Back from a virtual-reality laboratory that wants people to walk, climb and kick in a simulated world without moving across the room. They need a suspended, powered leg exoskeleton: the wearer is held clear of the floor, his legs move freely in the air, and the machine pushes back when a virtual foot lands. We would build about three a year, each ordered by a different laboratory. It is a premium product; function counts before price.

**Wearer.** Adults of 1.7 to 1.9 m and up to 100 kg, in ordinary shoes, helped in and out by one attendant. One machine must adjust to all of them.

**Motion.** Hip from 25° back to 105° forward, 20° outward and 12° inward. Knee from straight to 105°. Ankle 15° up, 35° down. Hip and knee must keep up with 200°/s. Feet stay at least 100 mm off the floor.

**Loads.** 1,000 N under either foot, on a straight leg or one bent as on a stair; a deep one-legged squat is wanted too. 2,000 N where he sits, and 400 N downward from each hand. The laboratory's own safety harness needs a 12 kN anchor above him.

**Room.** An indoor laboratory at up to 25 °C with a 2.8 m ceiling. The standing machine may cover 2.5 m across and 2.2 m deep, with free space in front for the legs. No drilling into the floor, at most 250 kg without the wearer, and everything must come in through a 0.9 m door.

**Connections.** 3 × 400 V, 16 A CEE supply, at most 6.3 kW. Ethernet to the customer's computer.

**Safety.** Wearer and attendant can each stop it. A power cut must not drop a leg, and it must never restart by itself. Fingers and clothing must be kept out of moving parts; closing gaps follow ISO 13854, 25 mm for a finger.

---

**What the legs have to bear**

I start with the bent leg. On a stair, with the hip at 49° and the knee at 75°, the shank leans 26°. With a 440 mm shank, 1,000 N through the ankle asks 1,000 × 0.44 × sin 26° = 193 N·m of the knee. A high step, hip at 77° and knee at 94°, puts the ankle 271 mm ahead of the hip. That is 271 N·m, and about 300 with the leg's own weight. I want roughly 230 N·m continuous and 300 peak at the hip, and 175 and 245 at the knee.

Where do the motors go? A geared 1.5 kW servomotor with brake weighs 8.6 kg. At the knee of the longest thigh, 470 mm, it would load the hip with 8.6 × 9.81 × 0.47 = 40 N·m before the wearer's leg is lifted, and he would feel its inertia in every swing. So all four motors stand on the frame, and ropes in sheaths carry the force to the joints. The price is friction.

Each motor gives 4.8 N·m. Through a 32:1 planetary gearbox at 94 % that is 144 N·m on a drum of 96 mm pitch diameter. The joint pulley has 176 mm, another 1.83:1. With a friction coefficient of 0.1, the hip's 80° of sheath bend pass 87 % and the knee's 220° pass 68 %: 144 × 1.83 × 0.87 = 230 N·m and 144 × 1.83 × 0.68 = 179 N·m. At the drive's limit of 200 N·m on the drum I rate them at 315 and 245. A joint speed of 240°/s needs 40 × 58.7 = 2,350 rpm, from a 3,000 rpm motor.

The 4 mm rope breaks at 14 kN and sees 200 / 0.048 = 4.2 kN at peak, a factor of 3.4. The drum is 24 rope diameters across. Because sheath friction changes with every bend, motor current can't tell me the torque at the leg. A hollow load cell therefore sits under each sheath end at the joint, and a magnet and angle chip read the joint shaft itself.

**One joint, used four times**

Hip and knee share one design: a fork of two 12.7 mm 6061 cheeks, 40 mm apart, with a pulley and link turning between them on 25 × 52 × 15 bearings. The bearing centres are 50 mm apart. Under load the leg settles below its free sideways swing axis, 135 mm inside the hip fork, so 1,000 N puts 1,000 × (135 + 25) / 50 = 3.2 kN on the inner bearing. Even with the hip's peak rope pull added in the worst direction that is just under 6 kN, against 7.8 kN static.

That offset also bends the links the flat way. At a row of two 9 mm holes the thigh link has 46 mm of width left: about 140 N·m on 46 × 15.88² / 6 mm³ is 72 MPa, low for 7075-T6. Stiffness sets the thickness. At 12.7 mm the link would bow almost twice as far.

Software must not be the last limit on a person's knee. Two steel pins in TPU sleeves run in a blind window in each pulley. At the knee they are locked in, at straight and 120°. At the hip they can be moved to suit the wearer, to 30° or 10° back and 120°, 90° or 70° forward. At 68 mm radius the hip pin takes 315 / 0.068 = 4.6 kN.

For sideways swing, driving it would mean two more motors; the wearer can do this himself. I leave it free, on a crossed roller bearing behind his back. The axis passes through his own hip joint, 135 mm inside the fork. Put at the fork, a 25° swing would drag the cuffs 135 × sin 25° = 57 mm along his thigh. The leg then hangs outside its axis, so an extension spring carries it. The ankle is free too, on plastic bushes.

**Fitting the wearer**

The thigh sets from 410 to 470 mm in 15 mm steps, the shank from 427 to 466 mm in 13 mm steps. Calf shell and ankle band are open to the front, so a shoe passes no ring; the shin shell latches on afterwards. Shells are printed in PA12. Laminating would need moulds for six shapes, and three machines a year don't pay for them.

A harness alone would let the pelvis wander away from the hip axes. He sits on a narrow saddle instead, on a milled spine that fits between the thighs, with a pelvis belt. Under 2,000 N, centred 103 mm ahead of the upright, the 25 mm deep root sees about 60 MPa, or about 120 if everything is on the nose.

**A frame for a hanging person**

Welded steel tube would be stiffer, but a frame over two metres wide won't pass the door. I bolt it from 6063 slotted profile, whose slots also let me place drives and leads freely. Links, cheeks, pulleys and drums are milled or turned, most plates laser-cut, and cabinet and foot plates cut and bent. None of it needs a forming tool.

His weight hangs some 560 mm in front of the rear beams' centre line. Left there, 2 kN would twist them with 1.1 kN·m. The hip arms therefore continue behind to a tail beam, 340 mm further back, which takes that moment as a couple. The harness eye hangs from a 40 × 120 top beam.

Hip drives sit behind the tail beam with gently bowed sheaths. Knee drives hang on outriggers at the sides, and their sheaths arch between front post and upright with slack for the swing. Sensor leads hang in loops to a cabinet behind him, on top of the rear frame. It holds the four drives, controller, motion monitor and a fan.

A touch strip under each palm and a lever on each grip must agree before the drives run. The attendant has a stop on the front post, with the only reset under it, where both legs are in view. Without power the brakes close; hand levers open them.

Assembly runs from base to posts, beams and arms. Joints are built on the bench, then each leg is screwed to its swing bearing and its two drives are hung. Seat and cabinet come next. The ropes are threaded from the pulley and held at the drum by a screw-on clamp, so a rope can be changed without a press.

**Verdicts**

- Wearer sizes: thighs, at 0.245 of body height 417 to 466 mm, are met; shanks, at 0.246 418 to 467 mm, are missed by 9 mm at the short end, so the shank link needs a shorter setting; shells, saddle height and hip width come in one size, so their fit, and that of ordinary shoes, is to be tested. Getting in needs a step, which isn't in the model yet: the soles hang up to some 380 mm above the floor.
- Range: met for each joint alone, with −30° to 120° at the hip, 0° to 120° at the knee, 25° out and 15° in, and 20° up and 40° down at the ankle. Not in every combination, though. With a straight knee the monitor stops the hip at 70° forward, unless the wearer has been measured for more. With the hip far back and the knee bent, a foot could reach the rear beam, so the monitor stops it 150 mm short. A leg swings fully inward only when the other is out of its way, and swung inward near the hip's rear limit its thigh strap touches the seat's spine: one of them must be reshaped, and the buyer asked about the other limits.
- Speed: met in mid-range, 240°/s; missed within some 29° of a limit, where the monitor allows less than 200, and perhaps under a power cap while all four joints work near their peak. That takes quicker brakes and more power, or the buyer's leave.
- Floor clearance: met, about 165 mm against 100, with the longest leg and toe pointed.
- 1,000 N on a foot: met on the straight leg with the load below the ankle. On the stair bend the knee is above its rated torque and below peak, so holding time is to be tested. The ankle band, which carries half the foot load in torsion, reaches an estimated half of yield or slightly more. On the ball of the foot, 135 mm ahead of the free ankle, 1,000 N puts 135 / 0.025 = 5.4 kN on the ankle's two M5 stop screws together. At 2.7 kN each, 3.2 mm off the bar, these could see over 1,000 MPa in bending, so thicker stops must be drawn. The foot plate comes to an estimated 0.8 of yield: to be tested.
- Deep one-legged squat: missed. Beyond about 34° of shank lean the 440 mm shank asks more than 245 N·m; the knee yields and the saddle catches him. A high step at the longest thigh also exceeds the hip's peak. That step needs stronger hip drives, a deeper squat stronger knee drives and ropes, with more mass, and within 6.3 kW the legs would slow down sooner; will the buyer settle for one that ends at that lean?
- Seat: the spine holds, with 120 MPa at worst against 240 for 6061-T6; arms and screws are to be load tested. Its wings press on a far-extended thigh and must be cut back.
- Hands: 400 N acts 75 mm beyond the brace, 30 N·m in the arm, met at some 12 MPa against 170; clamp slip to be tested.
- Anchor, 12 kN: about 110 MPa in the beam and an estimated 155 at its bolt hole, against 170 for 6063-T6. That is too close for an estimate: hole and uprights must be worked out before it is proof loaded.
- Size: met, about 2.19 × 1.9 × 2.49 m of 2.5 × 2.2 × 2.8. Every piece, at most 0.34 m wide, passes the 0.9 m door.
- Free standing: the seated weight falls about 360 mm behind the front edge; stability in hard kicks to be tested.
- Mass: estimated at 180 to 210 kg of the 250 allowed; to be weighed.
- Supply and Ethernet: connections met; rated torque at full speed takes 4 × 4.8 × 246 = 4,700 W at the motor shafts, the losses still to be worked out; all four joints at peak torque and full speed would briefly ask about 6.5 kW at the motor shafts, and more from the supply. So the controller must cap the four drives' summed power, which isn't set up yet, so that the inlet never draws more than 6.3 kW, losses included; in such moments the legs slow down. Cabinet temperature to be tested.
- Stops, power cut, restart: provided for; to be tested before anyone gets in.
- Finger safety: missed at the pulleys, the hip links and the ropes. Bridge and pulley keep 25 mm apart, the inner cheeks' windows have clear panes, and the outer cheeks are solid: a window 36 mm wide would save 74 g in each, but let a finger reach the turning pulley and link. The pulley rims and the ropes at the joints lie open, and so do the pulleys' faces on either side of the outer cheeks, which are narrower than the pulleys. At the hip the link swings past the cheek's edge there like a scissor blade, with less than 5 mm between. Before release each hip and knee joint must be redrawn with guards over all of these and 25 mm between them and whatever closes on them; the model still lacks these guards and that clearance, and now the setting screws of the shortest shank pass within 5 mm of the rear rope at full bend. I have to work out the guards' form, and a place for those screws that is at least 20 mm further from the rope, plus the room that the guard itself takes. Until the guards are on, nobody gets in.
- Cost: not costed.

design.py (build123d, millimetres) builds the pieces and their assembly, and ends with product, the parts list, where each made piece names the folder of its shop programs. Its other words: bodies: what moves as one, the first standing still; joins: how the copies of a body hold; joints: a tree, each at 0 in the pose drawn; stops: copies that meet at the end of a range; couples: gears, screws, belts and cables; springs: their two ends; cables: drawn only; order: each copy with the way it comes from, and how far; show: about six seconds of the product at work; carries: the load of its use; yearly: how many are made in a year; spec: the ratings, loads, sizes and flows of such a product; drives: what moves each axis; tools: tool points with their payload; tolerances: datums, sizes and fits that matter, by piece. Part 1 of 5:

FILE: design.py
"""Suspended force-feedback leg exoskeleton: two Bowden-driven legs in a frame of slotted profile."""

import functools
import math
from collections import namedtuple

from build123d import *


LEFT, RIGHT = 1, -1  # the wearer's sides; he faces -y
SIDES = {RIGHT: "right", LEFT: "left"}

# ---- Axes -------------------------------------------------------------------------------------------------
HIP_X, HIP_Z = 237, 1310  # middle of each hip fork
SWING_X = 102  # each leg swings sideways about a line through the wearer's own hip joint
THIGH, SHANK, SOLE = 410, 440, 90  # hip to knee and knee to ankle as they are set; ankle to foot plate
THIGH_STEP, THIGH_SETTINGS = 15, range(5)  # 410 to 470, for wearers of 1.7 to 1.9 m
SHANK_STEP, SHANK_SETTINGS = 13, range(-1, 3)  # 427 to 466
SWING_RANGE, HIP_RANGE, KNEE_RANGE, ANKLE_RANGE = (-15, 25), (-30, 120), (0, 120), (-20, 40)
POSE = {RIGHT: (4, 2, 4, 0), LEFT: (-8, 49, 75, -9)}  # swing outward, hip, knee, toe down

# ---- Stock ------------------------------------------------------------------------------------------------
PLATE, THIN_PLATE, SHEET = 9.53, 6.35, 4.76
LINK_T, CHEEK_T, STRUT_T = 15.88, 12.7, 12.7  # the foot stands 100 inside the links, and bends them the flat way
CLEAR = {3: 3.4, 4: 4.5, 5: 5.5, 6: 6.6, 8: 9, 12: 13}  # clearance holes
PITCH = {3: 0.5, 4: 0.7, 5: 0.8, 6: 1, 8: 1.25, 10: 1.5, 12: 1.75, 18: 1.5}  # coarse, but for M18
LEAD_IN, SINK_5, SINK_6, SINK_8 = 0.5, 11.2, 13.44, 17.92  # chamfer on fitted edges; countersinks for ISO 10642 M5, M6 and M8

# ---- Frame ------------------------------------------------------------------------------------------------
P, SMALL = 40, 30  # profile sizes
SLOTS = {P: (8.2, 4.5, 12.2, 20, 2.1), SMALL: (8.2, 2.2, 9, 16.5, 1.6)}  # slot 8: mouth, lip, depth, width, web
CORE, CORE_THREAD, VOID, VOID_WALL, RAIL_CORNER = 6.8, 30, 6, 2, 3  # the light series
BOLT_SEAT, BOLT_GRIP = 14, 26  # a sunk bolt seats on the last core that it passes: its counterbore, and the metal left under its head
BEAM_Y, BEAM_X = 600, 835  # front face and half length of the two stacked beams
BEAM_TOP = HIP_Z + 2 * P
BEAM_ROWS = [HIP_Z + P * k for k in (-1.5, -0.5, 0.5, 1.5)]
SIDE_X, FRONT_Y, UPRIGHT_Y, REAR_Y = 735, -260, -120, 960  # posts
UPRIGHT_X, SHELF_X = SIDE_X + P, SIDE_X - P
BASE_FRONT, BASE_REAR = -280, REAR_Y + 2 * P  # the two floor ties, the front one
TOP_Z = 2420  # beam with the eye for a safety harness
SHELF_END, CABINET_ROWS = 1280, (890, 1130)
TIE_X, STUB_X, STUB_TOP, STUB_PLATE, STUB_SCREWS = 670, 280, 185, (104, P), 78
HIP_ARM_X, SHORT_ARM = 218, REAR_Y - BEAM_Y - 1.5 * P  # the hip arms run on to a tail beam, so that the main beams aren't twisted
BEAM_PAD, LEAD_COVER, LEAD_COVER_X = (110, 156), (255, 40), -438  # foam where a heel could reach the beam; strip over a lead in its slot
WRAP, WRAP_AT = 50, 55  # cable wrap on the right brace: width, and place from the brace's middle
DIAGONAL_ANGLE, DIAGONAL_Z, DIAGONAL_END = 35, 910, 25  # its slope, the height of its middle, its ends past the bolts
MID_X, MID_TOP = -80, 730  # the post that it ends on
DIAGONAL_HALF = (SIDE_X + MID_X) / 2 / math.cos(math.radians(DIAGONAL_ANGLE))
SIDE_BRACE_ANGLE, SIDE_BRACE_FOOT = 45, 430  # from each upright up to its main post, against sway fore and aft
SIDE_BRACE_HALF = (BEAM_Y + P / 2 - UPRIGHT_Y) / 2 / math.cos(math.radians(SIDE_BRACE_ANGLE))
JOIN_PLATE, ARM_PLATE, ARM_PLATE_SCREWS = (78, 158), (104, 158), 76
GRIP_X, GRIP_D, GRIP_WALL, GRIP_L, LEVER_Z = 490, 22.225, 2, 295, 1525  # handlebar size 22.2
GRIP_ARM_END, BRACE_X, BRACE_SEAT = 460, 565, 7
CLAMP, CLAMP_SCREWS, CLAMP_GAP, CLAMP_BORE = (60, 28.575, 28.575), 42, 1.5, GRIP_D + 0.05  # square bar 1 1/8
HIP_DRIVE_X, KNEE_DRIVE_X, OUTRIGGER_Z = 290, 1010, 330
STOP_Z, STOP_PLATE, STOP_PLATE_SCREWS, STOP_FIX, STOP_BOXES = 1160, (76, 210), 180, (40, 54), 80  # the attendant's emergency stop, and the reset button under it

# ---- Hip and knee: z along the axis and outward, y toward the bridge -----------------------------------------
PULLEY_D, PULLEY_T = 190, 15
ROPE_D, ROPE_R, GROOVE_W, GROOVE_ROUND, GROOVE_Z = 4, 88, 4.3, 1.5, 3.2
NIPPLE_D, NIPPLE_L, NIPPLE_SEAT, NIPPLE_SLOT, NIPPLE_ANGLE, ROPE_SQUEEZE = 11, 8, 11.1, 5, 50, 0.4  # swaging presses the rope thinner
WINDOW_R, WINDOW_W, WINDOW_DEPTH, WINDOW_TRAVEL = 68, 26, 12, 180  # blind window in the pulley's inner face
POCKET_D, POCKET_R, POCKET_ANGLE = 38, 55, 52
KNEE_GUARD = (78, 85)  # radii
HUB_R, BOLT_R, FAR_BOLTS, HUB_DOWEL_R, HUB_SINK = 36, 26, (20, 72), 50, (11, 6.5)
DOWEL, DOWEL_PRESS, DOWEL_FIT = 10, 9.98, 10.03
STACK, FORK = PULLEY_T + LINK_T, 40
FORK_FACE = FORK / 2 + CHEEK_T
BEARING_D, BEARING_OD, BEARING_B, BEARING_LAND, FLANGE_D, FLANGE_T = 25, 52, 15, 33, 57, 2.5  # 6205
SEAT_D, SEAT_PRESS, SEAT_PLAY, END_PLAY = 30, 0.04, 0.06, 0.3
JOURNAL_D = BEARING_D + 0.01  # the middle of k6
NOSE_D, MAGNET, MAGNET_GAP, SHAFT_BORE = 12, (6, 3), 3, (14, 50)
SHOULDER = FORK / 2 - FLANGE_T
CHEEK_R, CHEEK_WINDOW, CHEEK_WINDOWS = 85, (57, 32, 20), (240, 305, 10)  # windows: radius, width, arc; their middles
NECK_HALF = 52  # both cheeks at the bridge; the outer one is solid, against fingers
BRIDGE_Y, BRIDGE_H, BRIDGE_TIP, BRIDGE_HALF = 144, 24, 15, 99  # top face, depth in the middle and at the tips; pulley and link stay a finger's 25 away (ISO 13854)
BRIDGE_SCREWS, BRIDGE_DOWELS, BRIDGE_BOLTS = 24, 42, 62
BRIDGE_ROW = BRIDGE_Y - BRIDGE_H / 2
PIN_D, PIN_L, PIN_THREAD, BUFFER_D, BUFFER_WALL = 16, 23, 19, 22, 3.2  # the swing's stop pin in its urethane sleeve
STOP_THREAD, STOP_HEAD, STOP_SLOT, STOP_RELIEF = 18, (22, 4), (3.5, 2), (15.7, 3)  # the stop pins of hip and knee screw in from the wearer's side
STOP_D, STOP_NOSE, STOP_LENGTHS, STOP_PLUG = 16, (12, 11), {"Hip": 28, "Knee": 44}, (3, 9)  # shank and sleeve pass the thread
BUFFERS = {"Stop buffer": (BUFFER_D, BUFFER_WALL, PIN_L - 1), "Stop sleeve": (STOP_D, 2.2, STOP_NOSE[1] - 1)}  # outside, wall, length
HIP_EXTENSIONS, HIP_FLEXIONS = (HIP_RANGE[0], -10), (HIP_RANGE[1], 90, 70)  # where each of the hip's two pins can be set to stop it
STOP_HOLES = [90 - k * WINDOW_TRAVEL / 2 - limit for k, limits in ((1, HIP_EXTENSIONS), (-1, HIP_FLEXIONS)) for limit in limits]
STOP_ANGLES = {"Hip": (STOP_HOLES[0], STOP_HOLES[2]), "Knee": (KNEE_RANGE[0] + WINDOW_TRAVEL / 2, KNEE_RANGE[1] - WINDOW_TRAVEL / 2)}  # set for the full ranges
CELL_D, CELL_H, CELL_THREAD, ROPE_HOLE = 18, 16, 10, 4.8  # load cell
SHEATH_D, SOCKET_D, SOCKET_L, SOCKET_BORE, SOCKET_DEPTH = 9, 15.875, 22, 9.2, 16
SOCKET_THREAD, RELIEF = 10, (7.8, 3)
CAP_D, CAP_L, CAP_WALL, CAP_EDGE, CAP_GLAND_Z = 72, 50, 2, 8, 33
GLAND_PAD = (25, 2, 12.3)  # flat for the gland's nut: across, thick, hole
CAP_SCREW_R, CAP_ANGLES, CAP_BOSS, CAP_FOOT, CAP_NOTCH = 30, (0, 180), 10, 8, (12, 9)
BOARD_D, BOARD_T, BOARD_Z, BOARD_SCREW_R, BOARD_HOLE, BOARD_ANGLES = 44, 1.6, 9, 17.5, 3.2, (90, 210, 330)
BOARD_PLUG, CELL_PLUG, PLUG_H = (0, -10), (9, 13), 4.3  # sockets on the board's back
MOUNT_R, MOUNT_T, MOUNT_POST, MOUNT_ANGLES, MOUNT_EAR = CAP_SCREW_R, 3, 7, (45, 135, 270), 7
NOSE_Z = FORK_FACE + BOARD_Z - MAGNET_GAP

# ---- Hip swing, behind the fork --------------------------------------------------------------------
ROLL_D, ROLL_OD, ROLL_B, ROLL_PITCH, ROLL_ROLLER, ROLL_N = 55, 120, 15, 85, 6, 8  # crossed roller bearing
ROLL_PCI, ROLL_PCO, ROLL_SINK, ROLL_PLAY = 65, 105, (9.5, 5.4), 0.03
SWING_REACH, SWING_HALF, SWING_BLOCK = HIP_X - SWING_X, BRIDGE_BOLTS + 10, (31.75, 25.4)  # the block sets the plate behind the wearer's back
SWING_T, SWING_BOSS, SWING_SPIGOT, SWING_SINK = 18, (77, 1.5), 4, 9.5
SWING_PIN_R, SWING_SLOT = 80, 24
HOUSING_T, REGISTER, RECESS = 15.88, 3, (92, 1.5)
SPRING_EYE_X, SPRING_EYE_Z, EYE_OUT, EYE_THREAD = 103, HIP_Z + 160, 16, 16  # the balance spring's eyes, on the swing plate and on the seat
BALANCE_SPRING = (2.8, 24, 31, 125)  # wire, outside, coils, free length
ANGLE_SENSOR, ANGLE_SCREWS, HOLDER_D, HOLDER_PEG = (42, 26, 7), 32, 12, (4.8, 3)  # touchless sensor at swing and ankle, and the holder of its magnet
HOLDERS, ANKLE_SEAT = {"Swing": 22, "Ankle": 5}, 13  # heights that leave 2 between magnet and sensor
SWING_Y = BRIDGE_Y + SWING_BLOCK[1]  # front of the swing plate
BEARING_Y = SWING_Y + SWING_T + SWING_BOSS[1] + ROLL_B - REGISTER  # front of the bearing plate
ARM_Y = BEARING_Y + HOUSING_T  # front end of the arms
ARM_L = BEAM_Y - PLATE - ARM_Y

# ---- Thigh and shank: x outward on the left leg, from the middle of the hip or knee fork; depth below that axis ---
LAP_X = STACK / 2 - LINK_T  # the thigh link's inner face, on which the slider lies
KNEE_IN = LINK_T / 2 - LAP_X
LINK_W, LINK_FILLET, THIGH_LINK_L = 64, 40, 260
SLIDER_TOP, SLIDER_CORNER, SLIDER_ROOT, SLIDER_FILLET = 146, (15, 9), (2, 20), 3.048  # its top stays 25 from the hip's rope; root: step on the bridge, and room below the lips
SLIDER_LIP, SLIDER_PLAY, SLIDER_SCREW_X, SLIDER_SCREW_DEPTH = 6, 0.1, 18, 158
BRACKET, BRACKET_DEPTH, BRACKET_SCREWS, BRACKET_BORE = (63.5, 63.5, 26), 227, (44, 50), 25
WALL, OUTER_WALL, CALF_WALL = 3, 7, 8  # shank shells: in general, beside the strut, behind the calf
THIGH_ROWS = [(15, -42, -227, -100, 100), (110, -44, -224, -104, 98), (205, -45, -220, -102, 94), (280, -48, -214, -97, 86), (360, -53, -206, -87, 74)]  # depth, outer, inner, front, rear
THIGH_ROOM = [(14, -46, -224, -96, 97), (110, -51, -221, -96, 94), (205, -54, -217, -92, 90), (280, -56, -211, -88, 82), (361, -58, -203, -82, 70)]
THIGH_TOP = [(-30, 20), (-46, 28), (-74, 83), (-120, 130), (-157, 186), (-188, 204), (-240, 205)]  # trim lines: x, depth
THIGH_HEM = [(-30, 349), (-62, 348), (-118, 336), (-207, 305), (-240, 292)]
THIGH_SEAM = (-125, 3, 0.6)  # a low seam down the front: x, width, height
THIGH_OPEN, KNEE_WEDGE = (34, 8), (26, 31)  # open behind these y, outside and inside; shells keep within these angles of their links
PAD_W, PAD_DEPTHS, INSERT_HOLE = 66, (165, 262), 13
THIGH_STRAP, STRAP_END, STRAP_REAR, STRAP_LAP = 38, 18, 87, 55  # its halves lap behind that y
PAD_X = LAP_X - LINK_T - BRACKET[2]
INNER_PAD_X, STRAP_T, STRAP_BENDS = -222, 1.5, (48, 78)  # radii behind the thigh, outside and inside
SHANK_LINK_L, CLAMP_DEPTHS, SHANK_SLOT_Y, INDEX_DEPTH = 210, (140, 172), 19, 131  # the clamp screws stay below the rope at every length
INDEX_D, INDEX_L, INDEX_THREAD, INDEX_RELIEF = 11.112, 40, 28, (4.6, 2.5)
STRUT_W, STRUT_TOP, STRUT_BENDS, STRUT_RADIUS, STRUT_CORNERS, BAR_END = LINK_W, 120, (200, 345), 10, (4, 16), 34
ANKLE_X, ANKLE_HALF = -104, 53.5  # middle of the shank; half the room between the ankle bars
STRUT_X = -STACK / 2 - STRUT_T  # its inner face at the top
STRUT_STEP = STRUT_X - (ANKLE_X + ANKLE_HALF)
STRUT_SLOPE = math.degrees(math.atan2(STRUT_STEP, STRUT_BENDS[1] - STRUT_BENDS[0]))
CALF_PADS, CALF_PAD, CALF_SCREW_Y = (185, 258, 326), (24, 52, 14), 17  # depths and size of the flats that bear on the strut
SHANK_ROWS = [(90, -32, -181, -68, 75), (165, -32, -186, -66, 88), (230, -37, -180, -61, 83), (300, -48, -167, -55, 67), (375, -56, -153, -49, 54)]
SHANK_ROOM = [(depth, outer - OUTER_WALL, inner + WALL, front + WALL, rear - CALF_WALL) for depth, outer, inner, front, rear in SHANK_ROWS]
SHANK_SHELL, SEAMS = (100, 364), (-44, -188)  # top and bottom; directions of the seams round the shank
SHANK_STRAPS, WEBBING, STRAP_RING = (220, 294), 25, (80, 14)
LATCH_DEPTH, LATCH_PAD, LATCH_SCREWS, CATCH_SCREWS, PILOT = 114, (62, 20, 6), (-27, -21), (14, 9), 2.3
LINER = (6, 90, 64, 60)  # foam: thickness, length, radius, arc
ANKLE_PAD, ANKLE_PAD_LAP = (6, 56, 45, 90), 18  # the grey band under the shin shell, and how far it reaches into it
BAND, BAND_DEPTH, BAND_FRONT, BAND_REAR, BAND_RADIUS, BAND_SCREWS = 38, 385, -26, 68, 30, 14  # open in front
BUSH, BUSH_PRESS, BUSH_FLANGE, EAR_PLAY, ANKLE_HEAD = (10, 12, 7), 0.05, (18, 1), 0.5, 4
EAR_X = ANKLE_HALF + PLATE + BUSH_FLANGE[1] + EAR_PLAY  # inner face of the foot plate's ears
EAR_R, EAR_ROOT, EAR_NOSE, ANKLE_STOP_R, ANKLE_SLOT = 20, (-135, 34), (-78, -62), 25, 9.5  # from its nose each ear runs on as a low flange to the ball of the foot
EAR_BLEND = 4  # from the flange's front end into the sole's edge
FOOT_BEND, HEEL_Y, HEEL = 6.35, 76, (56, 42)
FOOT_OUTLINE = [(42, 62), (54, 40), (54, -150), (34, -205)]  # half of the sole, heel to toe
TREAD_T, INSTEP_ANGLE, INSTEP_RISE, BUCKLE_AT, BUCKLE = 2, 42, 62, (-47, -56), (34, 24, 11)
BUMPER, BUMPER_Y = (20, 16.8, 6), -180  # under the toe
TAIL = [(0, 0, 0, 0), (6, 12, -20, 35), (15, 17, -52, 70), (20, 14, -95, 80), (20, 6, -140, 80), (16, -2, -175, 80)]  # out, back, up, twist

# ---- Seat ------------------------------------------------------------------------------------------
SPINE, SPINE_TOP, SPINE_NOSE, SPINE_HEEL, SPINE_ROUND = (31.75, 38), 1485, (-48, 22), 26, 10.5  # width and depth; its top; the nose's y and depth; the depth at the corner
SEAT_Z, BACK_Y, BACK_TOP, BACK_W, FOAM, SEAT_RIM, SEAT_THREAD = 1190, BEARING_Y - SPINE[1], 1500, 160, 20, 10, 16
SEAT_OUTLINE, SEAT_SCREWS = [(48, 140), (72, 110), (72, 45), (22, -5), (16, -55)], (-20, 60, 120)  # half of the pan, rear to nose: a saddle, wide under sit bones 110 to 130 apart
SEAT_LAYERS, SEAT_RELIEF = 2, (35, 110, 20)  # pads, one on the other; their slot spares the perineum: middle, length, width
BELT, BELT_Z, BELT_HALF, BELT_FRONT, BELT_ROUND, BELT_SCREW_X = 50, 1415, 150, -95, (115, 65), 50
BELT_BUCKLE, BACK_WINDOW = (64, 14, 58), (110, 150, 30)  # windows in the back plate: middle, length, width

# ---- Drive unit: z along the shaft from the plate's face, y toward the sheaths ------------------------
DRIVE_PLATE, DRIVE_ROWS, BLOCK_Y = (134, 58, 175), (75, 115), 160  # width, behind and ahead of the shaft
BLOCK, BLOCK_SCREWS = (124, 25.4, 38.1), 56
ADJUSTER, ADJUSTER_BORE, ADJUSTER_HOLE, ADJUSTER_THREAD, ADJUSTER_RELIEF, ADJUSTER_OUT = (20.637, 48), 16, 5, 36, (9.4, 3), 12
CUP_D, CUP_STEM, SLACK_SPRING = 15.8, (10, 20), (1.6, 15, 6, 38)  # spring: wire, outside, coils, free length
CUP_L = CUP_STEM[1] + SOCKET_L
GEAR_PILOT, GEAR_PCD, GEAR_D, GEAR_L, MOTOR_W, MOTOR_L = 68, 80, 90, 120, 100, 215  # two-stage planetary gearbox of size 090
GEAR_REGISTER, SHAFT_HOLE = 5.5, 40
OUTPUT_D, OUTPUT_L, OUTPUT_COLLAR, OUTPUT_THREAD, OUTPUT_PLAY = 22, 36, (35, 10), 19, 0.02  # its collar: across, and out of the flange
KEY, KEYWAY = (6, 32), (3.5, 2.8)  # DIN 6885
DRUM_R, DRUM_D, DRUM_Z, DRUM_L, DRUM_LEAD, DRUM_GROOVE = 48, 95.6, OUTPUT_COLLAR[1] - PLATE, 50, 5, (92, 2.3, 60)  # groove: root, its width, angle
DRUM_RECESS = (40, 12)  # for the end screw
DRUM_HUB = (OUTPUT_COLLAR[0], 1)  # it bears on the collar, and keeps the drum's face off the drive plate: across, high
DRUM_EDGE = 2  # chamfer where the groove runs out toward the plate
ROPE_CLAMP_D, ROPE_CLAMP_SEAT = 10, 10.1
DRUM_CLAMPS, DRUM_POCKET, DRUM_SLOT = (7.5, 42.5), 12, (4.4, 10.7)  # the slot in which the rope rises from its clamp: width, depth
ROPE_CLAMP, WRAPS = (10, 3.5), (1260, -1080)  # a clamp's height and that of its cross hole; degrees that each rope lies on the drum
GUARD_R, GUARD_H, GUARD_EAR, GUARD_ROWS = DRUM_R + ROPE_D / 2 + 0.8, DRUM_L + 3, 12, (0, 125)  # inside; too close for a rope to leave its groove
ROPE_RATIO = ROPE_R / DRUM_R

# ---- Cabinet: from the middle of its floor ----------------------------------------------------------------------
CABINET_X, CABINET, CABINET_T, CABINET_BEND, CABINET_LIP = -40, (1114, 340, 254), 1.9, 2.5, 20
COVER_T = 1.52
CABINET_BOLT_X, COVER_SCREWS, VENTS = 520, (-480, 0, 480), (8, 22, 8, 150)  # vents: count, pitch, width, length
PANE_AT, PANE, PANE_LAP, PANE_T = (-265, 150), (250, 150), 16, 3
FRONT_GLANDS = [(-290, 36), (-335, 36), (385, 130), (412, 40), (-440, 36), (470, 40), (515, 40), (-45, 36), (0, 36), (45, 36), (90, 36), (-90, 36), (135, 36)]  # x, z

SERVO_DRIVE, SERVO_DRIVE_X, SERVO_DRIVE_FEET = (55, 150, 165), (-370, -300, -230, -160), 170
REAR_GLANDS, GLAND_HOLE = [(x, 218) for x in SERVO_DRIVE_X], 16.2
REDUCING_SEAL, REDUCING_THREAD = (2, 7), 12  # front glands and those of the button boxes: the leads that they grip, their thread's length
DIN_X, DIN_L, DIN_SCREWS, EARTH_AT = 125, 450, (-200, 0, 200), (430, 80)
BOND_AT, BOND_X, CLINCH = (500, 30), 630, (5.4, 0.9, 7.9, 2)  # both ends of the frame's earth lead; clinch nut M4: shank and body
INLET_AT, INLET_CUT, INLET_SCREWS, INLET_FLANGE = (440, 110), 54, 60, (75, 5)  # IEC 60309, 16 A, five poles
SWITCH_AT, SWITCH_PLATE, SWITCH_BODY, SWITCH_SCREWS, SWITCH_SHAFT = (350, 190), (48, 5), (43, 39.2), 36, 10  # main switch
HOST_AT = (50, 110)  # the computer's socket
FAN_AT = (sum(SERVO_DRIVE_X) / len(SERVO_DRIVE_X), 125)  # behind the drives; it draws air in at both ends and blows it out through the rear wall
FAN, FAN_FLANGE, FAN_SCREWS, FAN_HOLE, FAN_BORE, FAN_HUB = (120, 25), 4, 105, 4.3, 115.6, 42  # standard 120 mm frame
FAN_STRUT, FAN_BLADES, FAN_GAP = (4.4, 3.4), (7, 24, 1.3, 40), 1  # strut: width, depth; blades: count, chord, thickness, lean
GRILLE_HOLE, GRILLE_RINGS = 8, {24: 15, 34: 21, 44: 27, 54: 33}  # too small for a finger; radius: count
MODULES = {"Motion monitor": (-72, 45, 110), "Controller": (20, 130, 75), "Safety relay": (105, 22.5, 110), "Power supply": (160, 63, 115), "Mains filter": (235, 50, 80), "Circuit breaker": (308, 72, 72)}  # x, width, height

UP, DOWN = (Align.CENTER, Align.CENTER, Align.MIN), (Align.CENTER, Align.CENTER, Align.MAX)
WAYS = {"+X": (1, 0, 0), "-X": (-1, 0, 0), "+Y": (0, 1, 0), "-Y": (0, -1, 0), "+Z": (0, 0, 1), "-Z": (0, 0, -1)}
ACROSS = {"X": Plane.YZ, "Y": Plane.ZX, "Z": Plane.XY}


def polar(radius, angle):
    return radius * math.cos(math.radians(angle)), radius * math.sin(math.radians(angle))


def facing(point, way, along=None):
    """A place at point whose z points that way."""
    return Location(Plane(origin=point, x_dir=along, z_dir=way))


def thread_tip(d):
    """The chamfer that starts a thread."""
    return 0.68 * PITCH[d]


def both_sides(half):
    return [*half, *((-x, y) for x, y in reversed(half))]


def arc_beyond(radius, room):
    """The angle that a pin on that radius runs on past the middle of a slot's round end."""
    return 2 * math.degrees(math.asin(room / 2 / radius))


# ==== Frame =====================================================================================================
Rail = namedtuple("Rail", "axis w h start end tapped holes", defaults=((), ()))
Bore = namedtuple("Bore", "station face offset sunk d", defaults=(0, False, CLEAR[8]))
BRACE_SPAN = UPRIGHT_X - P / 2 - BRACE_X
RAILS = {
    **{f"Base rail {name}": Rail("Y", P, 2 * P, BASE_FRONT - P / 2, BASE_REAR + P / 2, (), [
        *(Bore(y, "-Z", k * s * P / 2, True) for y, k in ((FRONT_Y, -1), (UPRIGHT_Y, 1), (REAR_Y, -1))),
        *(Bore(y, "+X" if s > 0 else "-X", 0, True) for y in (BASE_FRONT, BASE_REAR))]) for s, name in SIDES.items()},
    **{f"Shelf rail {name}": Rail("Y", P, P, BEAM_Y, SHELF_END, (), [
        Bore(BEAM_Y + P / 2, "+Z"), *(Bore(y, "+X" if s > 0 else "-X") for y in CABINET_ROWS)]) for s, name in SIDES.items()},
    "Front tie": Rail("X", P, P, P / 2 - SIDE_X, SIDE_X - P / 2, (-1, 1)),
    "Rear tie": Rail("X", P, P, P / 2 - SIDE_X, SIDE_X - P / 2, (-1, 1), [Bore(MID_X, "-Z", 0, True)]),
    "Mid post": Rail("Z", P, P, P, MID_TOP, (-1,)),
    "Cross rail": Rail("X", P, P, -BEAM_X, BEAM_X, (-1, 1), [Bore(s * UPRIGHT_X, "+Z") for s in SIDES]),
    "Stub post": Rail("Z", P, P, 2 * P + PLATE, STUB_TOP, (-1,)),
    "Front post": Rail("Z", P, P, P, BEAM_TOP - P, (-1, 1)),
    "Rear post": Rail("Z", P, P, P, BEAM_TOP + P, (-1,), [Bore(z, "+X") for z in (BEAM_TOP + P / 2, *BEAM_ROWS[1:3])]),
    "Main post": Rail("Z", 2 * P, P, 0, BEAM_TOP, (), [Bore(1.5 * P, "+X", 0, True)]),
    "Upright": Rail("Z", P, P, P, TOP_Z + 1.5 * P, (-1,), [
        Bore(BEAM_ROWS[3], "+X"), *(Bore(TOP_Z + k * P, "+X") for k in (-1, 0, 1)), *(Bore(OUTRIGGER_Z + k * P / 2, "-X") for k in (-1, 1))]),
    "Top beam": Rail("X", P, 3 * P, P / 2 - UPRIGHT_X, UPRIGHT_X - P / 2, (-1, 1), [Bore(0, "+Z", d=CLEAR[12])]),
    "Upper beam": Rail("X", P, 2 * P, -BEAM_X, BEAM_X, (), [b for s in SIDES for b in (Bore(s * SIDE_X, "+Y", P / 2), Bore(s * HIP_ARM_X, "-Y", -P / 2, True))]),
    "Lower beam": Rail("X", P, 2 * P, -BEAM_X, BEAM_X, (), [Bore(s * HIP_ARM_X, "-Y", P / 2, True) for s in SIDES]),
    "Tail beam": Rail("X", P, 2 * P, P / 2 - SIDE_X, SIDE_X - P / 2, (-1, 1), [
        Bore(s * x, face, k * P / 2) for x, face in ((HIP_ARM_X, "+Y"), (HIP_DRIVE_X, "-Y")) for s in SIDES for k in (-1, 1)]),
    "Side rail": Rail("Y", P, P, FRONT_Y - P / 2, BEAM_Y, (1,), [Bore(FRONT_Y, "+Z"), Bore(UPRIGHT_Y, "+X")]),
    "Cabinet rail": Rail("X", P, P, P / 2 - SHELF_X, SHELF_X - P / 2, (-1, 1)),
    **{name: Rail("X", P, P, -half - DIAGONAL_END, half + DIAGONAL_END, (), [Bore(-half, "+Y"), Bore(half, "-Y")])
       for name, half in (("Diagonal", DIAGONAL_HALF), ("Side brace", SIDE_BRACE_HALF))},
    "Arm": Rail("Y", 2 * P, P, -ARM_L / 2, ARM_L / 2, (-1, 1)),
    "Short arm": Rail("Y", 2 * P, P, -SHORT_ARM / 2, SHORT_ARM / 2, (-1, 1)),
    "Grip arm": Rail("X", SMALL, SMALL, GRIP_ARM_END, SIDE_X - P / 2, (1,), [
        Bore(BRACE_X, "+Z"), *(Bore(GRIP_X + k * CLAMP_SCREWS / 2, "-Y", d=CLEAR[6]) for k in (-1, 1))]),
}


def rail_cores(w, h):
    unit = min(w, h)
    return [((i + 0.5) * unit - w / 2, (j + 0.5) * unit - h / 2) for i in range(w // unit) for j in range(h // unit)]


@functools.cache
def rail_section(w, h):
    """Slot 8 profile: a slot on each outer face of each cell, a core for M8, hollow corners."""
    unit = min(w, h)
    mouth, lip, deep, wide, web = SLOTS[unit]
    edge, floor, cores = unit / 2, unit / 2 - deep, rail_cores(w, h)
    flank = [(edge + 1, mouth / 2), (edge - lip, mouth / 2), (edge - lip, wide / 2), (wide / 2 + web, wide / 2), (floor, floor - web)]
    with BuildSketch() as section:
        RectangleRounded(w, h, RAIL_CORNER)
        for x, y in cores:
            for angle in (0, 90, 180, 270):
                dx, dy = polar(unit, angle)
                if abs(x + dx) > w / 2 or abs(y + dy) > h / 2:
                    with Locations(Location((x, y), angle)):
                        Polygon(*flank, *((u, -v) for u, v in reversed(flank)), align=None, mode=Mode.SUBTRACT)
        with Locations(*cores):
            Circle(CORE / 2, mode=Mode.SUBTRACT)
        if unit == P:
            with GridLocations(w - VOID - 2 * VOID_WALL, h - VOID - 2 * VOID_WALL, 2, 2):
                Rectangle(VOID, VOID, mode=Mode.SUBTRACT)
        for (x, y), (x1, y1) in zip(cores, cores[1:]):
            neck = edge - wide / 2 - web
            room = [(neck, VOID_WALL - edge), (neck, -wide / 2), (deep, web - floor), (deep, floor - web), (neck, wide / 2), (neck, edge - VOID_WALL)]
            with Locations(Location(((x + x1) / 2, (y + y1) / 2), 0 if w > h else 90)):
                Polygon(*both_sides(room), align=None, mode=Mode.SUBTRACT)
    return section.sketch


def rail_bores(name):
    """Each cross hole of a rail: its mouth, the way out, the metal that it passes, and its entry in the table."""
    r, found = RAILS[name], []
    plane = ACROSS[r.axis]
    for bore in r.holes:
        out = Vector(WAYS[bore.face])
        on_w = abs(out.dot(plane.x_dir)) > 0.5
        thick, across = (r.w, plane.y_dir) if on_w else (r.h, plane.x_dir)
        found.append((plane.z_dir * (bore.station - (r.start + r.end) / 2) + out * thick / 2 + across * bore.offset, out, thick, bore))
    return found


def rail_taps(name):
    """Each tapped core of a rail: its mouth and the way out."""
    r = RAILS[name]
    plane = ACROSS[r.axis]
    return [(plane.from_local_coords((x, y, end * (r.end - r.start) / 2)), plane.z_dir * end) for end in r.tapped for x, y in rail_cores(r.w, r.h)]


def rail(name):
    r = RAILS[name]
    with BuildPart() as piece:
        with BuildSketch(ACROSS[r.axis]):
            add(rail_section(r.w, r.h))
        extrude(amount=(r.end - r.start) / 2, both=True)
        for mouth, out in rail_taps(name):
            with Locations(facing(mouth, out)):
                Hole(8 / 2, CORE_THREAD)
        for mouth, out, thick, bore in rail_bores(name):
            with Locations(facing(mouth, out)):
                Hole(bore.d / 2, thick)
                if bore.sunk:
                    Hole(BOLT_SEAT / 2, thick - BOLT_GRIP)
    return piece.part


def make_base_rail_left():
    return rail("Base rail left")


def make_base_rail_right():
    return rail("Base rail right")


def make_shelf_rail_left():
    return rail("Shelf rail left")


def make_shelf_rail_right():
    return rail("Shelf rail right")


def make_front_tie():
    return rail("Front tie")


def make_rear_tie():
    return rail("Rear tie")


def make_mid_post():
    return rail("Mid post")


def make_cross_rail():
    return rail("Cross rail")


def make_stub_post():
    return rail("Stub post")


def make_front_post():
    return rail("Front post")


def make_rear_post():
    return rail("Rear post")


def make_main_post():
    return rail("Main post")


def make_upright():
    return rail("Upright")


def make_top_beam():
    return rail("Top beam")


def make_upper_beam():
    return rail("Upper beam")


def make_lower_beam():
    return rail("Lower beam")


def make_tail_beam():
    return rail("Tail beam")


def make_side_rail():
    return rail("Side rail")


def make_cabinet_rail():
    return rail("Cabinet rail")


def make_diagonal():
    return rail("Diagonal")


def make_side_brace():
    return rail("Side brace")


def make_arm():
    return rail("Arm")


def make_short_arm():
    return rail("Short arm")


def make_grip_arm():
    return rail("Grip arm")


def brace_bolts():
    """Where the brace's bolts pass its mitred ends, and the way to their heads."""
    return [(Vector(k * BRACE_SPAN / math.sqrt(2), 0, 0), Vector(-k, 0, 1).normalized()) for k in (-1, 1)]


def make_brace():
    with BuildPart() as brace:
        with BuildSketch(Plane.YZ):
            add(rail_section(SMALL, SMALL))
        extrude(amount=BRACE_SPAN, both=True)
        for foot, way in brace_bolts():
            split(bisect_by=Plane(origin=foot, z_dir=way))
            with Locations(facing(foot, way)):
                Hole(CLEAR[8] / 2, SMALL)
            with Locations(facing(foot + way * BRACE_SEAT, way)):
                Cylinder(BOLT_SEAT / 2, SMALL, align=UP, mode=Mode.SUBTRACT)
    return brace.part


def make_joining_plate():
    with BuildPart() as plate:
        with BuildSketch():
            RectangleRounded(*JOIN_PLATE, 4)
            with GridLocations(P, P, 2, 4):
                Circle(CLEAR[8] / 2, mode=Mode.SUBTRACT)
        extrude(amount=PLATE)
    return plate.part


def make_arm_plate():
    with BuildPart() as plate:
        with BuildSketch():
            RectangleRounded(*ARM_PLATE, 4)
            with GridLocations(ARM_PLATE_SCREWS, P, 2, 4):
                Circle(CLEAR[8] / 2, mode=Mode.SUBTRACT)
        extrude(amount=PLATE)
        with Locations((0, 0, PLATE)), GridLocations(0, P, 1, 4):
            CounterSinkHole(CLEAR[8] / 2, SINK_8 / 2, counter_sink_angle=90)
    return plate.part


def stub_screws():
    return [(k * STUB_SCREWS / 2, 0) for k in (-1, 1)]


def make_stub_plate():
    with BuildPart() as plate:
        with BuildSketch():
            RectangleRounded(*STUB_PLATE, 4)
            with Locations(*stub_screws()):
                Circle(CLEAR[8] / 2, mode=Mode.SUBTRACT)
        extrude(amount=PLATE)
        with Locations(Rot(180, 0, 0)):
            CounterSinkHole(CLEAR[8] / 2, SINK_8 / 2, counter_sink_angle=90)
    return plate.part


def rounded_sheet(size, corner, thick):
    with BuildPart() as sheet:
        with BuildSketch():
            RectangleRounded(*size, corner)
        extrude(amount=thick)
    return sheet.part


def make_beam_pad():
    return rounded_sheet(BEAM_PAD, 10, FOAM)


def make_lead_cover():
    return rounded_sheet(LEAD_COVER, 2, TREAD_T)


def stop_fixings(*boxes):
    """Of a box by itself, or of those on the plate: 1 is the upper, -1 the lower."""
    return [(k * STOP_FIX[0] / 2, k * STOP_FIX[1] / 2 + box * STOP_BOXES / 2) for box in boxes or (0,) for k in (-1, 1)]


def make_stop_plate():
    with BuildPart() as plate:
        with BuildSketch():
            RectangleRounded(*STOP_PLATE, 4)
            with GridLocations(0, STOP_PLATE_SCREWS, 1, 2):
                Circle(CLEAR[8] / 2, mode=Mode.SUBTRACT)
            with Locations(*stop_fixings(1, -1)):
                Circle(4 / 2, mode=Mode.SUBTRACT)
        extrude(amount=THIN_PLATE)
    return plate.part


def make_grip():
    with BuildPart() as grip:
        with BuildSketch():
            Circle(GRIP_D / 2)
            Circle(GRIP_D / 2 - GRIP_WALL, mode=Mode.SUBTRACT)
        extrude(amount=GRIP_L)
    return grip.part


def make_grip_clamp():
    """A slit collar; the tube's axis is z."""
    with BuildPart() as clamp:
        with BuildSketch():
            Rectangle(*CLAMP[:2])
            Circle(CLAMP_BORE / 2, mode=Mode.SUBTRACT)
            Rectangle(CLAMP[0], CLAMP_GAP, align=(Align.MIN, Align.CENTER), mode=Mode.SUBTRACT)
        extrude(amount=CLAMP[2] / 2, both=True)
        with Locations(Plane.XZ), GridLocations(CLAMP_SCREWS, 0, 2, 1):
            Hole(CLEAR[6] / 2)
    return clamp.part


def seat_plan(rim=0):
    with BuildSketch() as plan:
        Polygon(*both_sides(SEAT_OUTLINE[::-1]), align=None)
        fillet(plan.vertices().filter_by(lambda v: v.Y < SEAT_OUTLINE[0][1] - 1), 15)
        if rim:
            offset(amount=rim, kind=Kind.INTERSECTION)
            split(bisect_by=Plane.XZ.offset(-SEAT_OUTLINE[0][1]))
    return plan.sketch


def seat_eye(side):
    """The mouth of the thread for a balance spring's eye, on the seat bracket."""
    return facing((side * SPINE[0] / 2, SWING_Y + SWING_T / 2, SPRING_EYE_Z - SEAT_Z), (side, 0, 0), (0, 1, 0))


def make_seat_bracket():
    """An L on edge, narrow enough to lie between the thighs. Its origin is under the hip axis, on the face for the pan."""
    (nose, thin), top = SPINE_NOSE, SPINE_TOP - SEAT_Z
    with BuildPart() as seat:
        with BuildSketch(Plane.YZ) as side:
            Polygon((nose, 0), (nose, -thin), (BEARING_Y, -SPINE_HEEL), (BEARING_Y, top), (BACK_Y, top), (BACK_Y, 0), align=None)
            fillet(side.vertices(), SPINE_ROUND)
        extrude(amount=SPINE[0] / 2, both=True)
        with Locations(*(facing((0, BACK_Y, z - SEAT_Z), (0, -1, 0)) for z in BEAM_ROWS)):
            Hole(CLEAR[8] / 2, SPINE[1])
        with Locations(*((0, y) for y in SEAT_SCREWS)):
            Hole(5 / 2, SEAT_THREAD)
        with Locations(seat_eye(LEFT)):
            Hole(6 / 2)
    return seat.part


def make_seat_pan():
    with BuildPart() as pan:
        extrude(seat_plan(), amount=THIN_PLATE)
        with Locations(*((0, y, THIN_PLATE) for y in SEAT_SCREWS)):
            CounterSinkHole(CLEAR[5] / 2, SINK_5 / 2, counter_sink_angle=90)
    return pan.part


def make_seat_pad():
    with BuildPart() as pad:
        with BuildSketch():
            add(seat_plan(SEAT_RIM))
            with Locations((0, SEAT_RELIEF[0])):
                SlotOverall(*SEAT_RELIEF[1:], rotation=90, mode=Mode.SUBTRACT)
        extrude(amount=FOAM)
    return pad.part


def make_seat_rim():
    """Foam round the pan's edge."""
    with BuildPart() as rim:
        extrude(seat_plan(SEAT_RIM), amount=FOAM)
        extrude(seat_plan(), amount=FOAM, mode=Mode.SUBTRACT)
    return rim.part


def belt_screws():
    return [(k * BELT_SCREW_X, BELT_Z - SEAT_Z) for k in (-1, 1)]


def make_back_plate():
    """y points up from the seat bracket's origin."""
    with BuildPart() as plate:
        with BuildSketch():
            with Locations((0, SPINE_ROUND + 1)):
                RectangleRounded(BACK_W, BACK_TOP - SEAT_Z - SPINE_ROUND - 1, 30, align=(Align.CENTER, Align.MIN))
            with Locations(*belt_screws()):
                Circle(5 / 2, mode=Mode.SUBTRACT)
            with Locations((0, BACK_WINDOW[0])), GridLocations(2 * BELT_SCREW_X, 0, 2, 1):
                SlotOverall(*BACK_WINDOW[1:], rotation=90, mode=Mode.SUBTRACT)
        extrude(amount=THIN_PLATE)
        with Locations(*((0, z - SEAT_Z, THIN_PLATE) for z in BEAM_ROWS)):
            CounterSinkHole(CLEAR[8] / 2, SINK_8 / 2, counter_sink_angle=90)
    return plate.part


BACK_PAD = (BACK_W, BACK_TOP - SEAT_Z - SEAT_LAYERS * FOAM - 8)


def make_back_pad():
    return rounded_sheet(BACK_PAD, 30, FOAM)


# ==== Hip and knee ================================================================================================
def hub_bolts():
    """Four round the shaft, and two near the rim, so that the pulley backs its link."""
    return [*(polar(BOLT_R, 45 + 90 * k) for k in range(4)), *((k * FAR_BOLTS[0], -FAR_BOLTS[1]) for k in (1, -1))]


def pulley_pockets():
    return [polar(POCKET_R, k * POCKET_ANGLE - 90) for k in (-1, 1)]


def nipple_angles():
    """Seats of the rope that comes down at +x, in the outer groove, and of the one at -x."""
    return -90 - NIPPLE_ANGLE, -90 + NIPPLE_ANGLE


def lead_in(piece, *radii):
    """The edges at both mouths of the fitted bores."""
    mouths = piece.edges().filter_by(GeomType.CIRCLE).filter_by(lambda e: e.is_closed and any(abs(e.radius - r) < 1e-3 for r in radii))
    return mouths.group_by(Axis.Z)[0] + mouths.group_by(Axis.Z)[-1]


def make_pulley():
    """Its link lies along -y; the stop pins run in the window opposite, which is closed on the outside against fingers."""
    half = WINDOW_TRAVEL / 2 - arc_beyond(WINDOW_R, (WINDOW_W - STOP_D) / 2)
    with BuildPart() as pulley:
        Cylinder(PULLEY_D / 2, PULLEY_T)
        chamfer(pulley.edges().filter_by(GeomType.CIRCLE), LEAD_IN)
        with BuildSketch(Plane.XZ):  # two rope grooves
            with Locations(*((ROPE_R - ROPE_D / 2 + 10, k * GROOVE_Z) for k in (-1, 1))):
                RectangleRounded(20, GROOVE_W, GROOVE_ROUND)
        revolve(axis=Axis.Z, mode=Mode.SUBTRACT)
        with BuildSketch(Plane.XY.offset(-PULLEY_T / 2)):
            SlotArc(CenterArc((0, 0), WINDOW_R, 90 - half, 2 * half), WINDOW_W)
            with Locations(*pulley_pockets()):
                Circle(POCKET_D / 2)
        extrude(amount=WINDOW_DEPTH, mode=Mode.SUBTRACT)
        with BuildSketch():
            for angle in nipple_angles():  # keyhole seats
                with Locations(Location(polar(ROPE_R, angle), angle)):
                    Circle(NIPPLE_SEAT / 2)
                    Rectangle(10, NIPPLE_SLOT, align=(Align.MIN, Align.CENTER))
            Circle(SEAT_D / 2)
            with Locations(*hub_bolts()):
                Circle(6 / 2)
            with Locations((0, -HUB_DOWEL_R)):
                Circle(DOWEL_PRESS / 2)
        extrude(amount=PULLEY_T, both=True, mode=Mode.SUBTRACT)
        chamfer(lead_in(pulley, SEAT_D / 2), LEAD_IN)
    return pulley.part


def make_knee_guard():
    """A rim on the knee pulley's inner face, from one edge of the link round to the other: it shuts the gap to the cheek."""
    with BuildPart() as guard:
        with BuildSketch():
            Circle(KNEE_GUARD[1])
            Circle(KNEE_GUARD[0], mode=Mode.SUBTRACT)
            Rectangle(LINK_W + 1, PULLEY_D, align=(Align.CENTER, Align.MAX), mode=Mode.SUBTRACT)
        extrude(amount=LINK_T)
    return guard.part


def make_joint_shaft():
    outer, inner, r = SHOULDER, END_PLAY - SHOULDER, (SEAT_D + SEAT_PRESS) / 2
    with BuildPart() as shaft:
        with BuildSketch(Plane.XZ):
            Polygon((0, inner - BEARING_B), (JOURNAL_D / 2, inner - BEARING_B), (JOURNAL_D / 2, inner), (r, inner), (r, STACK / 2), (BEARING_LAND / 2, STACK / 2),
                    (BEARING_LAND / 2, outer), (JOURNAL_D / 2, outer), (JOURNAL_D / 2, outer + BEARING_B), (NOSE_D / 2, outer + BEARING_B), (NOSE_D / 2, NOSE_Z), (0, NOSE_Z), align=None)
        revolve(axis=Axis.Z)
        ends = [(JOURNAL_D / 2, inner - BEARING_B), (r, inner), (JOURNAL_D / 2, outer + BEARING_B), (NOSE_D / 2, NOSE_Z)]
        chamfer([e for e in shaft.edges().filter_by(GeomType.CIRCLE) if any(math.dist((e.radius, e.arc_center.Z), end) < 0.01 for end in ends)], LEAD_IN)
        with Locations((0, 0, NOSE_Z)):
            Hole((MAGNET[0] + 0.1) / 2, MAGNET[1])
        with Locations((0, 0, inner - BEARING_B)):
            Hole(SHAFT_BORE[0] / 2, SHAFT_BORE[1])
    return shaft.part


def sensor_screws():
    return [*(polar(CAP_SCREW_R, a) for a in CAP_ANGLES), *(polar(MOUNT_R, a) for a in MOUNT_ANGLES)]


def bridge_row(x):
    return [(k * x, BRIDGE_ROW) for k in (-1, 1)]


def fork_holes(screw):
    """What both cheeks have: the bearing's seat, and holes for the bridge's dowels and screws."""
    with BuildSketch() as holes:
        Circle(BEARING_OD / 2)
        for x, d in ((BRIDGE_DOWELS, DOWEL_FIT), (BRIDGE_SCREWS, screw)):
            with Locations(*bridge_row(x)):
                Circle(d / 2)
    return holes.sketch


def stop_pin_at(angle):
    return polar(WINDOW_R, 90 + angle)


def make_inner_cheek():
    """Turned over, it serves the other leg."""
    with BuildPart() as cheek:
        with BuildSketch() as plan:
            Circle(CHEEK_R)
            Rectangle(2 * NECK_HALF, BRIDGE_Y, align=(Align.CENTER, Align.MIN))
            fillet(plan.vertices().group_by(Axis.Y)[-1], 4)
            fillet(plan.vertices().filter_by(lambda v: abs(abs(v.X) - NECK_HALF) < 0.1 and v.Y < CHEEK_R), 15)
            radius, width, arc = CHEEK_WINDOW
            for middle in CHEEK_WINDOWS:
                SlotArc(CenterArc((0, 0), radius, middle - arc / 2, arc), width, mode=Mode.SUBTRACT)
            with Locations(*map(stop_pin_at, STOP_HOLES)):
                Circle(STOP_THREAD / 2, mode=Mode.SUBTRACT)
            add(fork_holes(8), mode=Mode.SUBTRACT)
        extrude(amount=CHEEK_T / 2, both=True)
        chamfer(lead_in(cheek, BEARING_OD / 2, DOWEL_FIT / 2), LEAD_IN)
    return cheek.part


def make_cheek_cover():
    """A clear pane that keeps skin and clothes out of the inner cheek's windows, behind which the pulley turns."""
    with BuildPart() as cover:
        with BuildSketch():
            Circle(CHEEK_R)
            SlotArc(CenterArc((0, 0), WINDOW_R, 90 + min(STOP_HOLES), max(STOP_HOLES) - min(STOP_HOLES)), STOP_HEAD[0] + 1, mode=Mode.SUBTRACT)
        extrude(amount=PANE_T / 2, both=True)
    return cover.part

def make_outer_cheek():
    with BuildPart() as cheek:
        with BuildSketch() as plan:
            Polygon(*both_sides([(HUB_R - 4, -HUB_R), (NECK_HALF, BRIDGE_Y - BRIDGE_H), (NECK_HALF, BRIDGE_Y)]), align=None)
            for row, radius in ((-1, 4), (1, LINK_FILLET), (0, HUB_R - 2)):
                fillet(plan.vertices().group_by(Axis.Y)[row], radius)
            with Locations(*sensor_screws()):
                Circle(3 / 2, mode=Mode.SUBTRACT)
            add(fork_holes(CLEAR[8]), mode=Mode.SUBTRACT)
        extrude(amount=CHEEK_T)
        chamfer(lead_in(cheek, BEARING_OD / 2, DOWEL_FIT / 2).group_by(Axis.Z)[0], LEAD_IN)
    return cheek.part


def link(length, settings):
    """A bar that is bolted to a pulley at its origin, with the holes by which the limb's length is set."""
    with BuildPart() as bar:
        with BuildSketch() as plan:
            Circle(HUB_R)
            Rectangle(LINK_W, length, align=(Align.CENTER, Align.MAX))
            fillet(plan.vertices().group_by(Axis.Y)[0], 4)
            fillet(plan.vertices().filter_by(lambda v: -HUB_R < v.Y < -1), LINK_FILLET)
            Circle((SEAT_D + SEAT_PLAY) / 2, mode=Mode.SUBTRACT)
            with Locations((0, -HUB_DOWEL_R)):
                Circle(DOWEL_FIT / 2, mode=Mode.SUBTRACT)
            add(settings, mode=Mode.SUBTRACT)
        extrude(amount=LINK_T)
        chamfer(lead_in(bar, DOWEL_FIT / 2, (SEAT_D + SEAT_PLAY) / 2).group_by(Axis.Z)[0], LEAD_IN)
        with Locations((0, 0, LINK_T)), Locations(*hub_bolts()):
            CounterBoreHole(CLEAR[6] / 2, HUB_SINK[0] / 2, HUB_SINK[1])
    return bar.part


def bracket_screws():
    return [(i * BRACKET_SCREWS[0] / 2, j * BRACKET_SCREWS[1] / 2) for i in (-1, 1) for j in (-1, 1)]


def slider_screws(settings=(0,)):
    """Below the hip's axis: the slider's four screws at these settings."""
    rows = sorted({setting + k for setting in settings for k in (0, 2)})
    return [(k * SLIDER_SCREW_X, -SLIDER_SCREW_DEPTH - row * THIGH_STEP) for k in (-1, 1) for row in rows[::k]]


def make_thigh_link():
    with BuildSketch() as holes:
        with Locations(*slider_screws(THIGH_SETTINGS)):
            Circle(CLEAR[8] / 2)
    return link(THIGH_LINK_L, holes.sketch)


def index_holes():
    return [(0, -INDEX_DEPTH - k * SHANK_STEP) for k in SHANK_SETTINGS]


def make_shank_link():
    """The strut slides along its two slots, in steps of the index holes."""
    top, bottom = (depth + SHANK_SETTINGS[k] * SHANK_STEP for depth, k in zip(CLAMP_DEPTHS, (0, -1)))
    with BuildSketch() as holes:
        with Locations((0, -(top + bottom) / 2)), GridLocations(2 * SHANK_SLOT_Y, 0, 2, 1):
            SlotCenterToCenter(bottom - top, CLEAR[8], rotation=90)
        with Locations(*index_holes()):
            Circle(CLEAR[6] / 2)
    return link(SHANK_LINK_L, holes.sketch)


def rope_ways():
    """x and z at which the two ropes pass the bridge."""
    return [(k * ROPE_R, LINK_T / 2 + k * GROOVE_Z) for k in (1, -1)]


def cell_seats():
    return [facing((x, BRIDGE_Y, z), (0, 1, 0)) for x, z in rope_ways()]


def bridge_plan(stem=()):
    """Spaces the cheeks and carries both sheath ends; stem is half of what rises from its back."""
    with BuildSketch() as plan:
        Polygon(*both_sides([(NECK_HALF + 4, BRIDGE_Y - BRIDGE_H), (BRIDGE_HALF, BRIDGE_Y - BRIDGE_TIP), (BRIDGE_HALF, BRIDGE_Y), *stem]), align=None)
        fillet(plan.vertices().filter_by(lambda v: abs(v.X) > NECK_HALF), 2)
        if stem:
            fillet(plan.vertices().filter_by(lambda v: abs(v.X) < NECK_HALF), 12)
        for x, d in ((BRIDGE_DOWELS, DOWEL_PRESS), (BRIDGE_SCREWS, CLEAR[8])):
            with Locations(*bridge_row(x)):
                Circle(d / 2, mode=Mode.SUBTRACT)
    return plan.sketch


def make_bridge():
    """The hip's; it bolts to the swing block."""
    with BuildPart() as bridge:
        extrude(bridge_plan(), amount=FORK / 2, both=True)
        with Locations(*cell_seats()):
            Hole(CELL_THREAD / 2, BRIDGE_H)
        with Locations(*(facing((k * BRIDGE_BOLTS, BRIDGE_Y, 0), (0, 1, 0)) for k in (-1, 1))):
            Hole(8 / 2, BRIDGE_H)
    return bridge.part


def slider_plan():
    half, top = LINK_W / 2 + SLIDER_LIP, THIGH - SLIDER_TOP
    return bridge_plan([(half, BRIDGE_Y), (half, top - SLIDER_CORNER[1]), (half - SLIDER_CORNER[0], top)])


def make_thigh_slider():
    """The knee's bridge, with a stem that lies on the thigh link and guides it between two lips. Its origin is on the knee's axis."""
    top, root = THIGH - SLIDER_TOP, BRIDGE_Y + SLIDER_ROOT[0]
    with BuildPart() as slider:
        extrude(slider_plan(), amount=FORK / 2, both=True)
        with BuildSketch(Plane.YZ):
            for k, length, beyond in ((-1, top, Align.MAX), (1, SLIDER_ROOT[1], Align.MIN)):
                with Locations((root, k * LINK_T / 2)):
                    RectangleRounded(length, FORK, SLIDER_FILLET, align=(Align.MIN, beyond))
        extrude(amount=BRIDGE_HALF, both=True, mode=Mode.SUBTRACT)
        with Locations((0, root + SLIDER_ROOT[1] / 2, LINK_T / 2)):
            Box(LINK_W + SLIDER_PLAY, top, FORK, align=(Align.CENTER, Align.MIN, Align.MIN), mode=Mode.SUBTRACT)
        with Locations((0, THIGH)), Locations(*slider_screws()):
            Hole(8 / 2)
        with Locations((0, THIGH - BRACKET_DEPTH, LINK_T / 2)), Locations(*bracket_screws()):
            CounterBoreHole(CLEAR[6] / 2, HUB_SINK[0] / 2, HUB_SINK[1])
        with Locations(*cell_seats()):
            Hole(CELL_THREAD / 2, BRIDGE_H)
    return slider.part


def make_stop_pin():
    with BuildPart() as pin:
        Cylinder(PIN_D / 2, PIN_L, align=UP)
        chamfer(pin.edges().filter_by(GeomType.CIRCLE), LEAD_IN)
        Hole(8 / 2, PIN_THREAD)
        Hole(CORE / 2)
    return pin.part


def stop_profile(length):
    """Diameter and z of a screw-in stop pin, from its nose to the end of its thread."""
    (nose, nose_l), tip = STOP_NOSE, (STOP_THREAD - STOP_D) / 2
    return [(nose - 2 * LEAD_IN, -length), (nose, LEAD_IN - length), (nose, nose_l - length), (STOP_D, nose_l - length), (STOP_D, -CHEEK_T - tip), (STOP_THREAD, -CHEEK_T), (STOP_THREAD, -STOP_RELIEF[1])]


def screw_in_pin(length):
    with BuildPart() as pin:
        with BuildSketch(Plane.XZ):
            Polygon((0, -length), *((d / 2, z) for d, z in stop_profile(length)), (0, -STOP_RELIEF[1]), align=None)
        revolve(axis=Axis.Z)
        Cylinder(STOP_RELIEF[0] / 2, STOP_RELIEF[1], align=DOWN)
        Cylinder(STOP_HEAD[0] / 2, STOP_HEAD[1], align=UP)
        chamfer(pin.edges().group_by(Axis.Z)[-1], LEAD_IN)
        with Locations((0, 0, STOP_HEAD[1])):
            Box(2 * STOP_HEAD[0], *STOP_SLOT, align=DOWN, mode=Mode.SUBTRACT)
    return pin.part


def make_hip_stop_pin():
    return screw_in_pin(STOP_LENGTHS["Hip"])


def make_knee_stop_pin():
    return screw_in_pin(STOP_LENGTHS["Knee"])


def tube(outside, wall, length):
    with BuildPart() as piece:
        with BuildSketch():
            Circle(outside / 2)
            Circle(outside / 2 - wall, mode=Mode.SUBTRACT)
        extrude(amount=length)
    return piece.part


def make_stop_buffer():  # stretched over its pin
    return tube(*BUFFERS["Stop buffer"])


def make_stop_sleeve():
    return tube(*BUFFERS["Stop sleeve"])


def sheath_end(head, d, thread, relief, hole, cup):
    """A hollow screw with a knurled head, bored for the sheath or for its sliding cup."""
    with BuildPart() as end:
        Cylinder(head[0] / 2, head[1], align=UP)
        chamfer(end.edges().group_by(Axis.Z)[-1], LEAD_IN)
        Cylinder(relief[0] / 2, relief[1], align=DOWN)
        with Locations((0, 0, -relief[1])):
            Cylinder(d / 2, thread - relief[1], align=DOWN)
        chamfer(end.edges().group_by(Axis.Z)[0], thread_tip(d))
        with Locations((0, 0, head[1])):
            CounterBoreHole(hole / 2, cup[0] / 2, cup[1])
    return end.part


SOCKET_SIZES = (SOCKET_D, SOCKET_L), CELL_THREAD, SOCKET_THREAD, RELIEF, ROPE_HOLE, (SOCKET_BORE, SOCKET_DEPTH)
ADJUSTER_SIZES = ADJUSTER, 12, ADJUSTER_THREAD, ADJUSTER_RELIEF, ADJUSTER_HOLE, (ADJUSTER_BORE, CUP_L)


def make_sheath_socket():
    return sheath_end(*SOCKET_SIZES)


def make_sheath_adjuster():
    return sheath_end(*ADJUSTER_SIZES)


def make_sheath_cup():
    """A taut rope holds its stem on the adjuster's floor; when the rope slackens, the spring lifts it and takes up the slack."""
    with BuildPart() as cup:
        Cylinder(CUP_STEM[0] / 2, CUP_STEM[1], align=UP)
        chamfer(cup.edges().group_by(Axis.Z)[0], LEAD_IN)
        with Locations((0, 0, CUP_L)):
            Cylinder(CUP_D / 2, SOCKET_L, align=DOWN)
            CounterBoreHole(ROPE_HOLE / 2, SOCKET_BORE / 2, SOCKET_DEPTH)
        chamfer(lead_in(cup, CUP_D / 2), LEAD_IN)
    return cup.part


def make_slack_spring():
    return tube(SLACK_SPRING[1], SLACK_SPRING[0], CUP_STEM[1])


def make_sensor_mount():
    with BuildPart() as mount:
        with BuildSketch() as plan:
            Circle(BOARD_D / 2)
            for angle in MOUNT_ANGLES:
                with Locations(Location(polar(MOUNT_R - 5, angle), angle)):
                    SlotCenterToCenter(10, MOUNT_EAR)
            Circle(BEARING_D / 2, mode=Mode.SUBTRACT)
            with Locations(*(polar(MOUNT_R, a) for a in MOUNT_ANGLES)):
                Circle(CLEAR[3] / 2, mode=Mode.SUBTRACT)
        extrude(amount=MOUNT_T)
        with Locations(*(polar(BOARD_SCREW_R, a) for a in BOARD_ANGLES)):
            Cylinder(MOUNT_POST / 2 - 0.1, BOARD_Z, align=UP)
            with Locations((0, 0, BOARD_Z)):
                Hole(PILOT / 2, BOARD_Z)
        Cylinder(BEARING_OD / 2 + 0.3, 0.6, align=UP, mode=Mode.SUBTRACT)  # clear of the bearing
    return mount.part


def make_sensor_board():
    """Angle chip and two bridge amplifiers; its top faces the magnet."""
    with BuildPart() as board:
        with BuildSketch():
            Circle(BOARD_D / 2)
            with Locations(*(polar(BOARD_SCREW_R, a) for a in BOARD_ANGLES)):
                Circle(BOARD_HOLE / 2, mode=Mode.SUBTRACT)
        extrude(amount=BOARD_T)
    return board.part


CAP_GLAND = facing((0, -CAP_D / 2, CAP_GLAND_Z), (0, -1, 0))
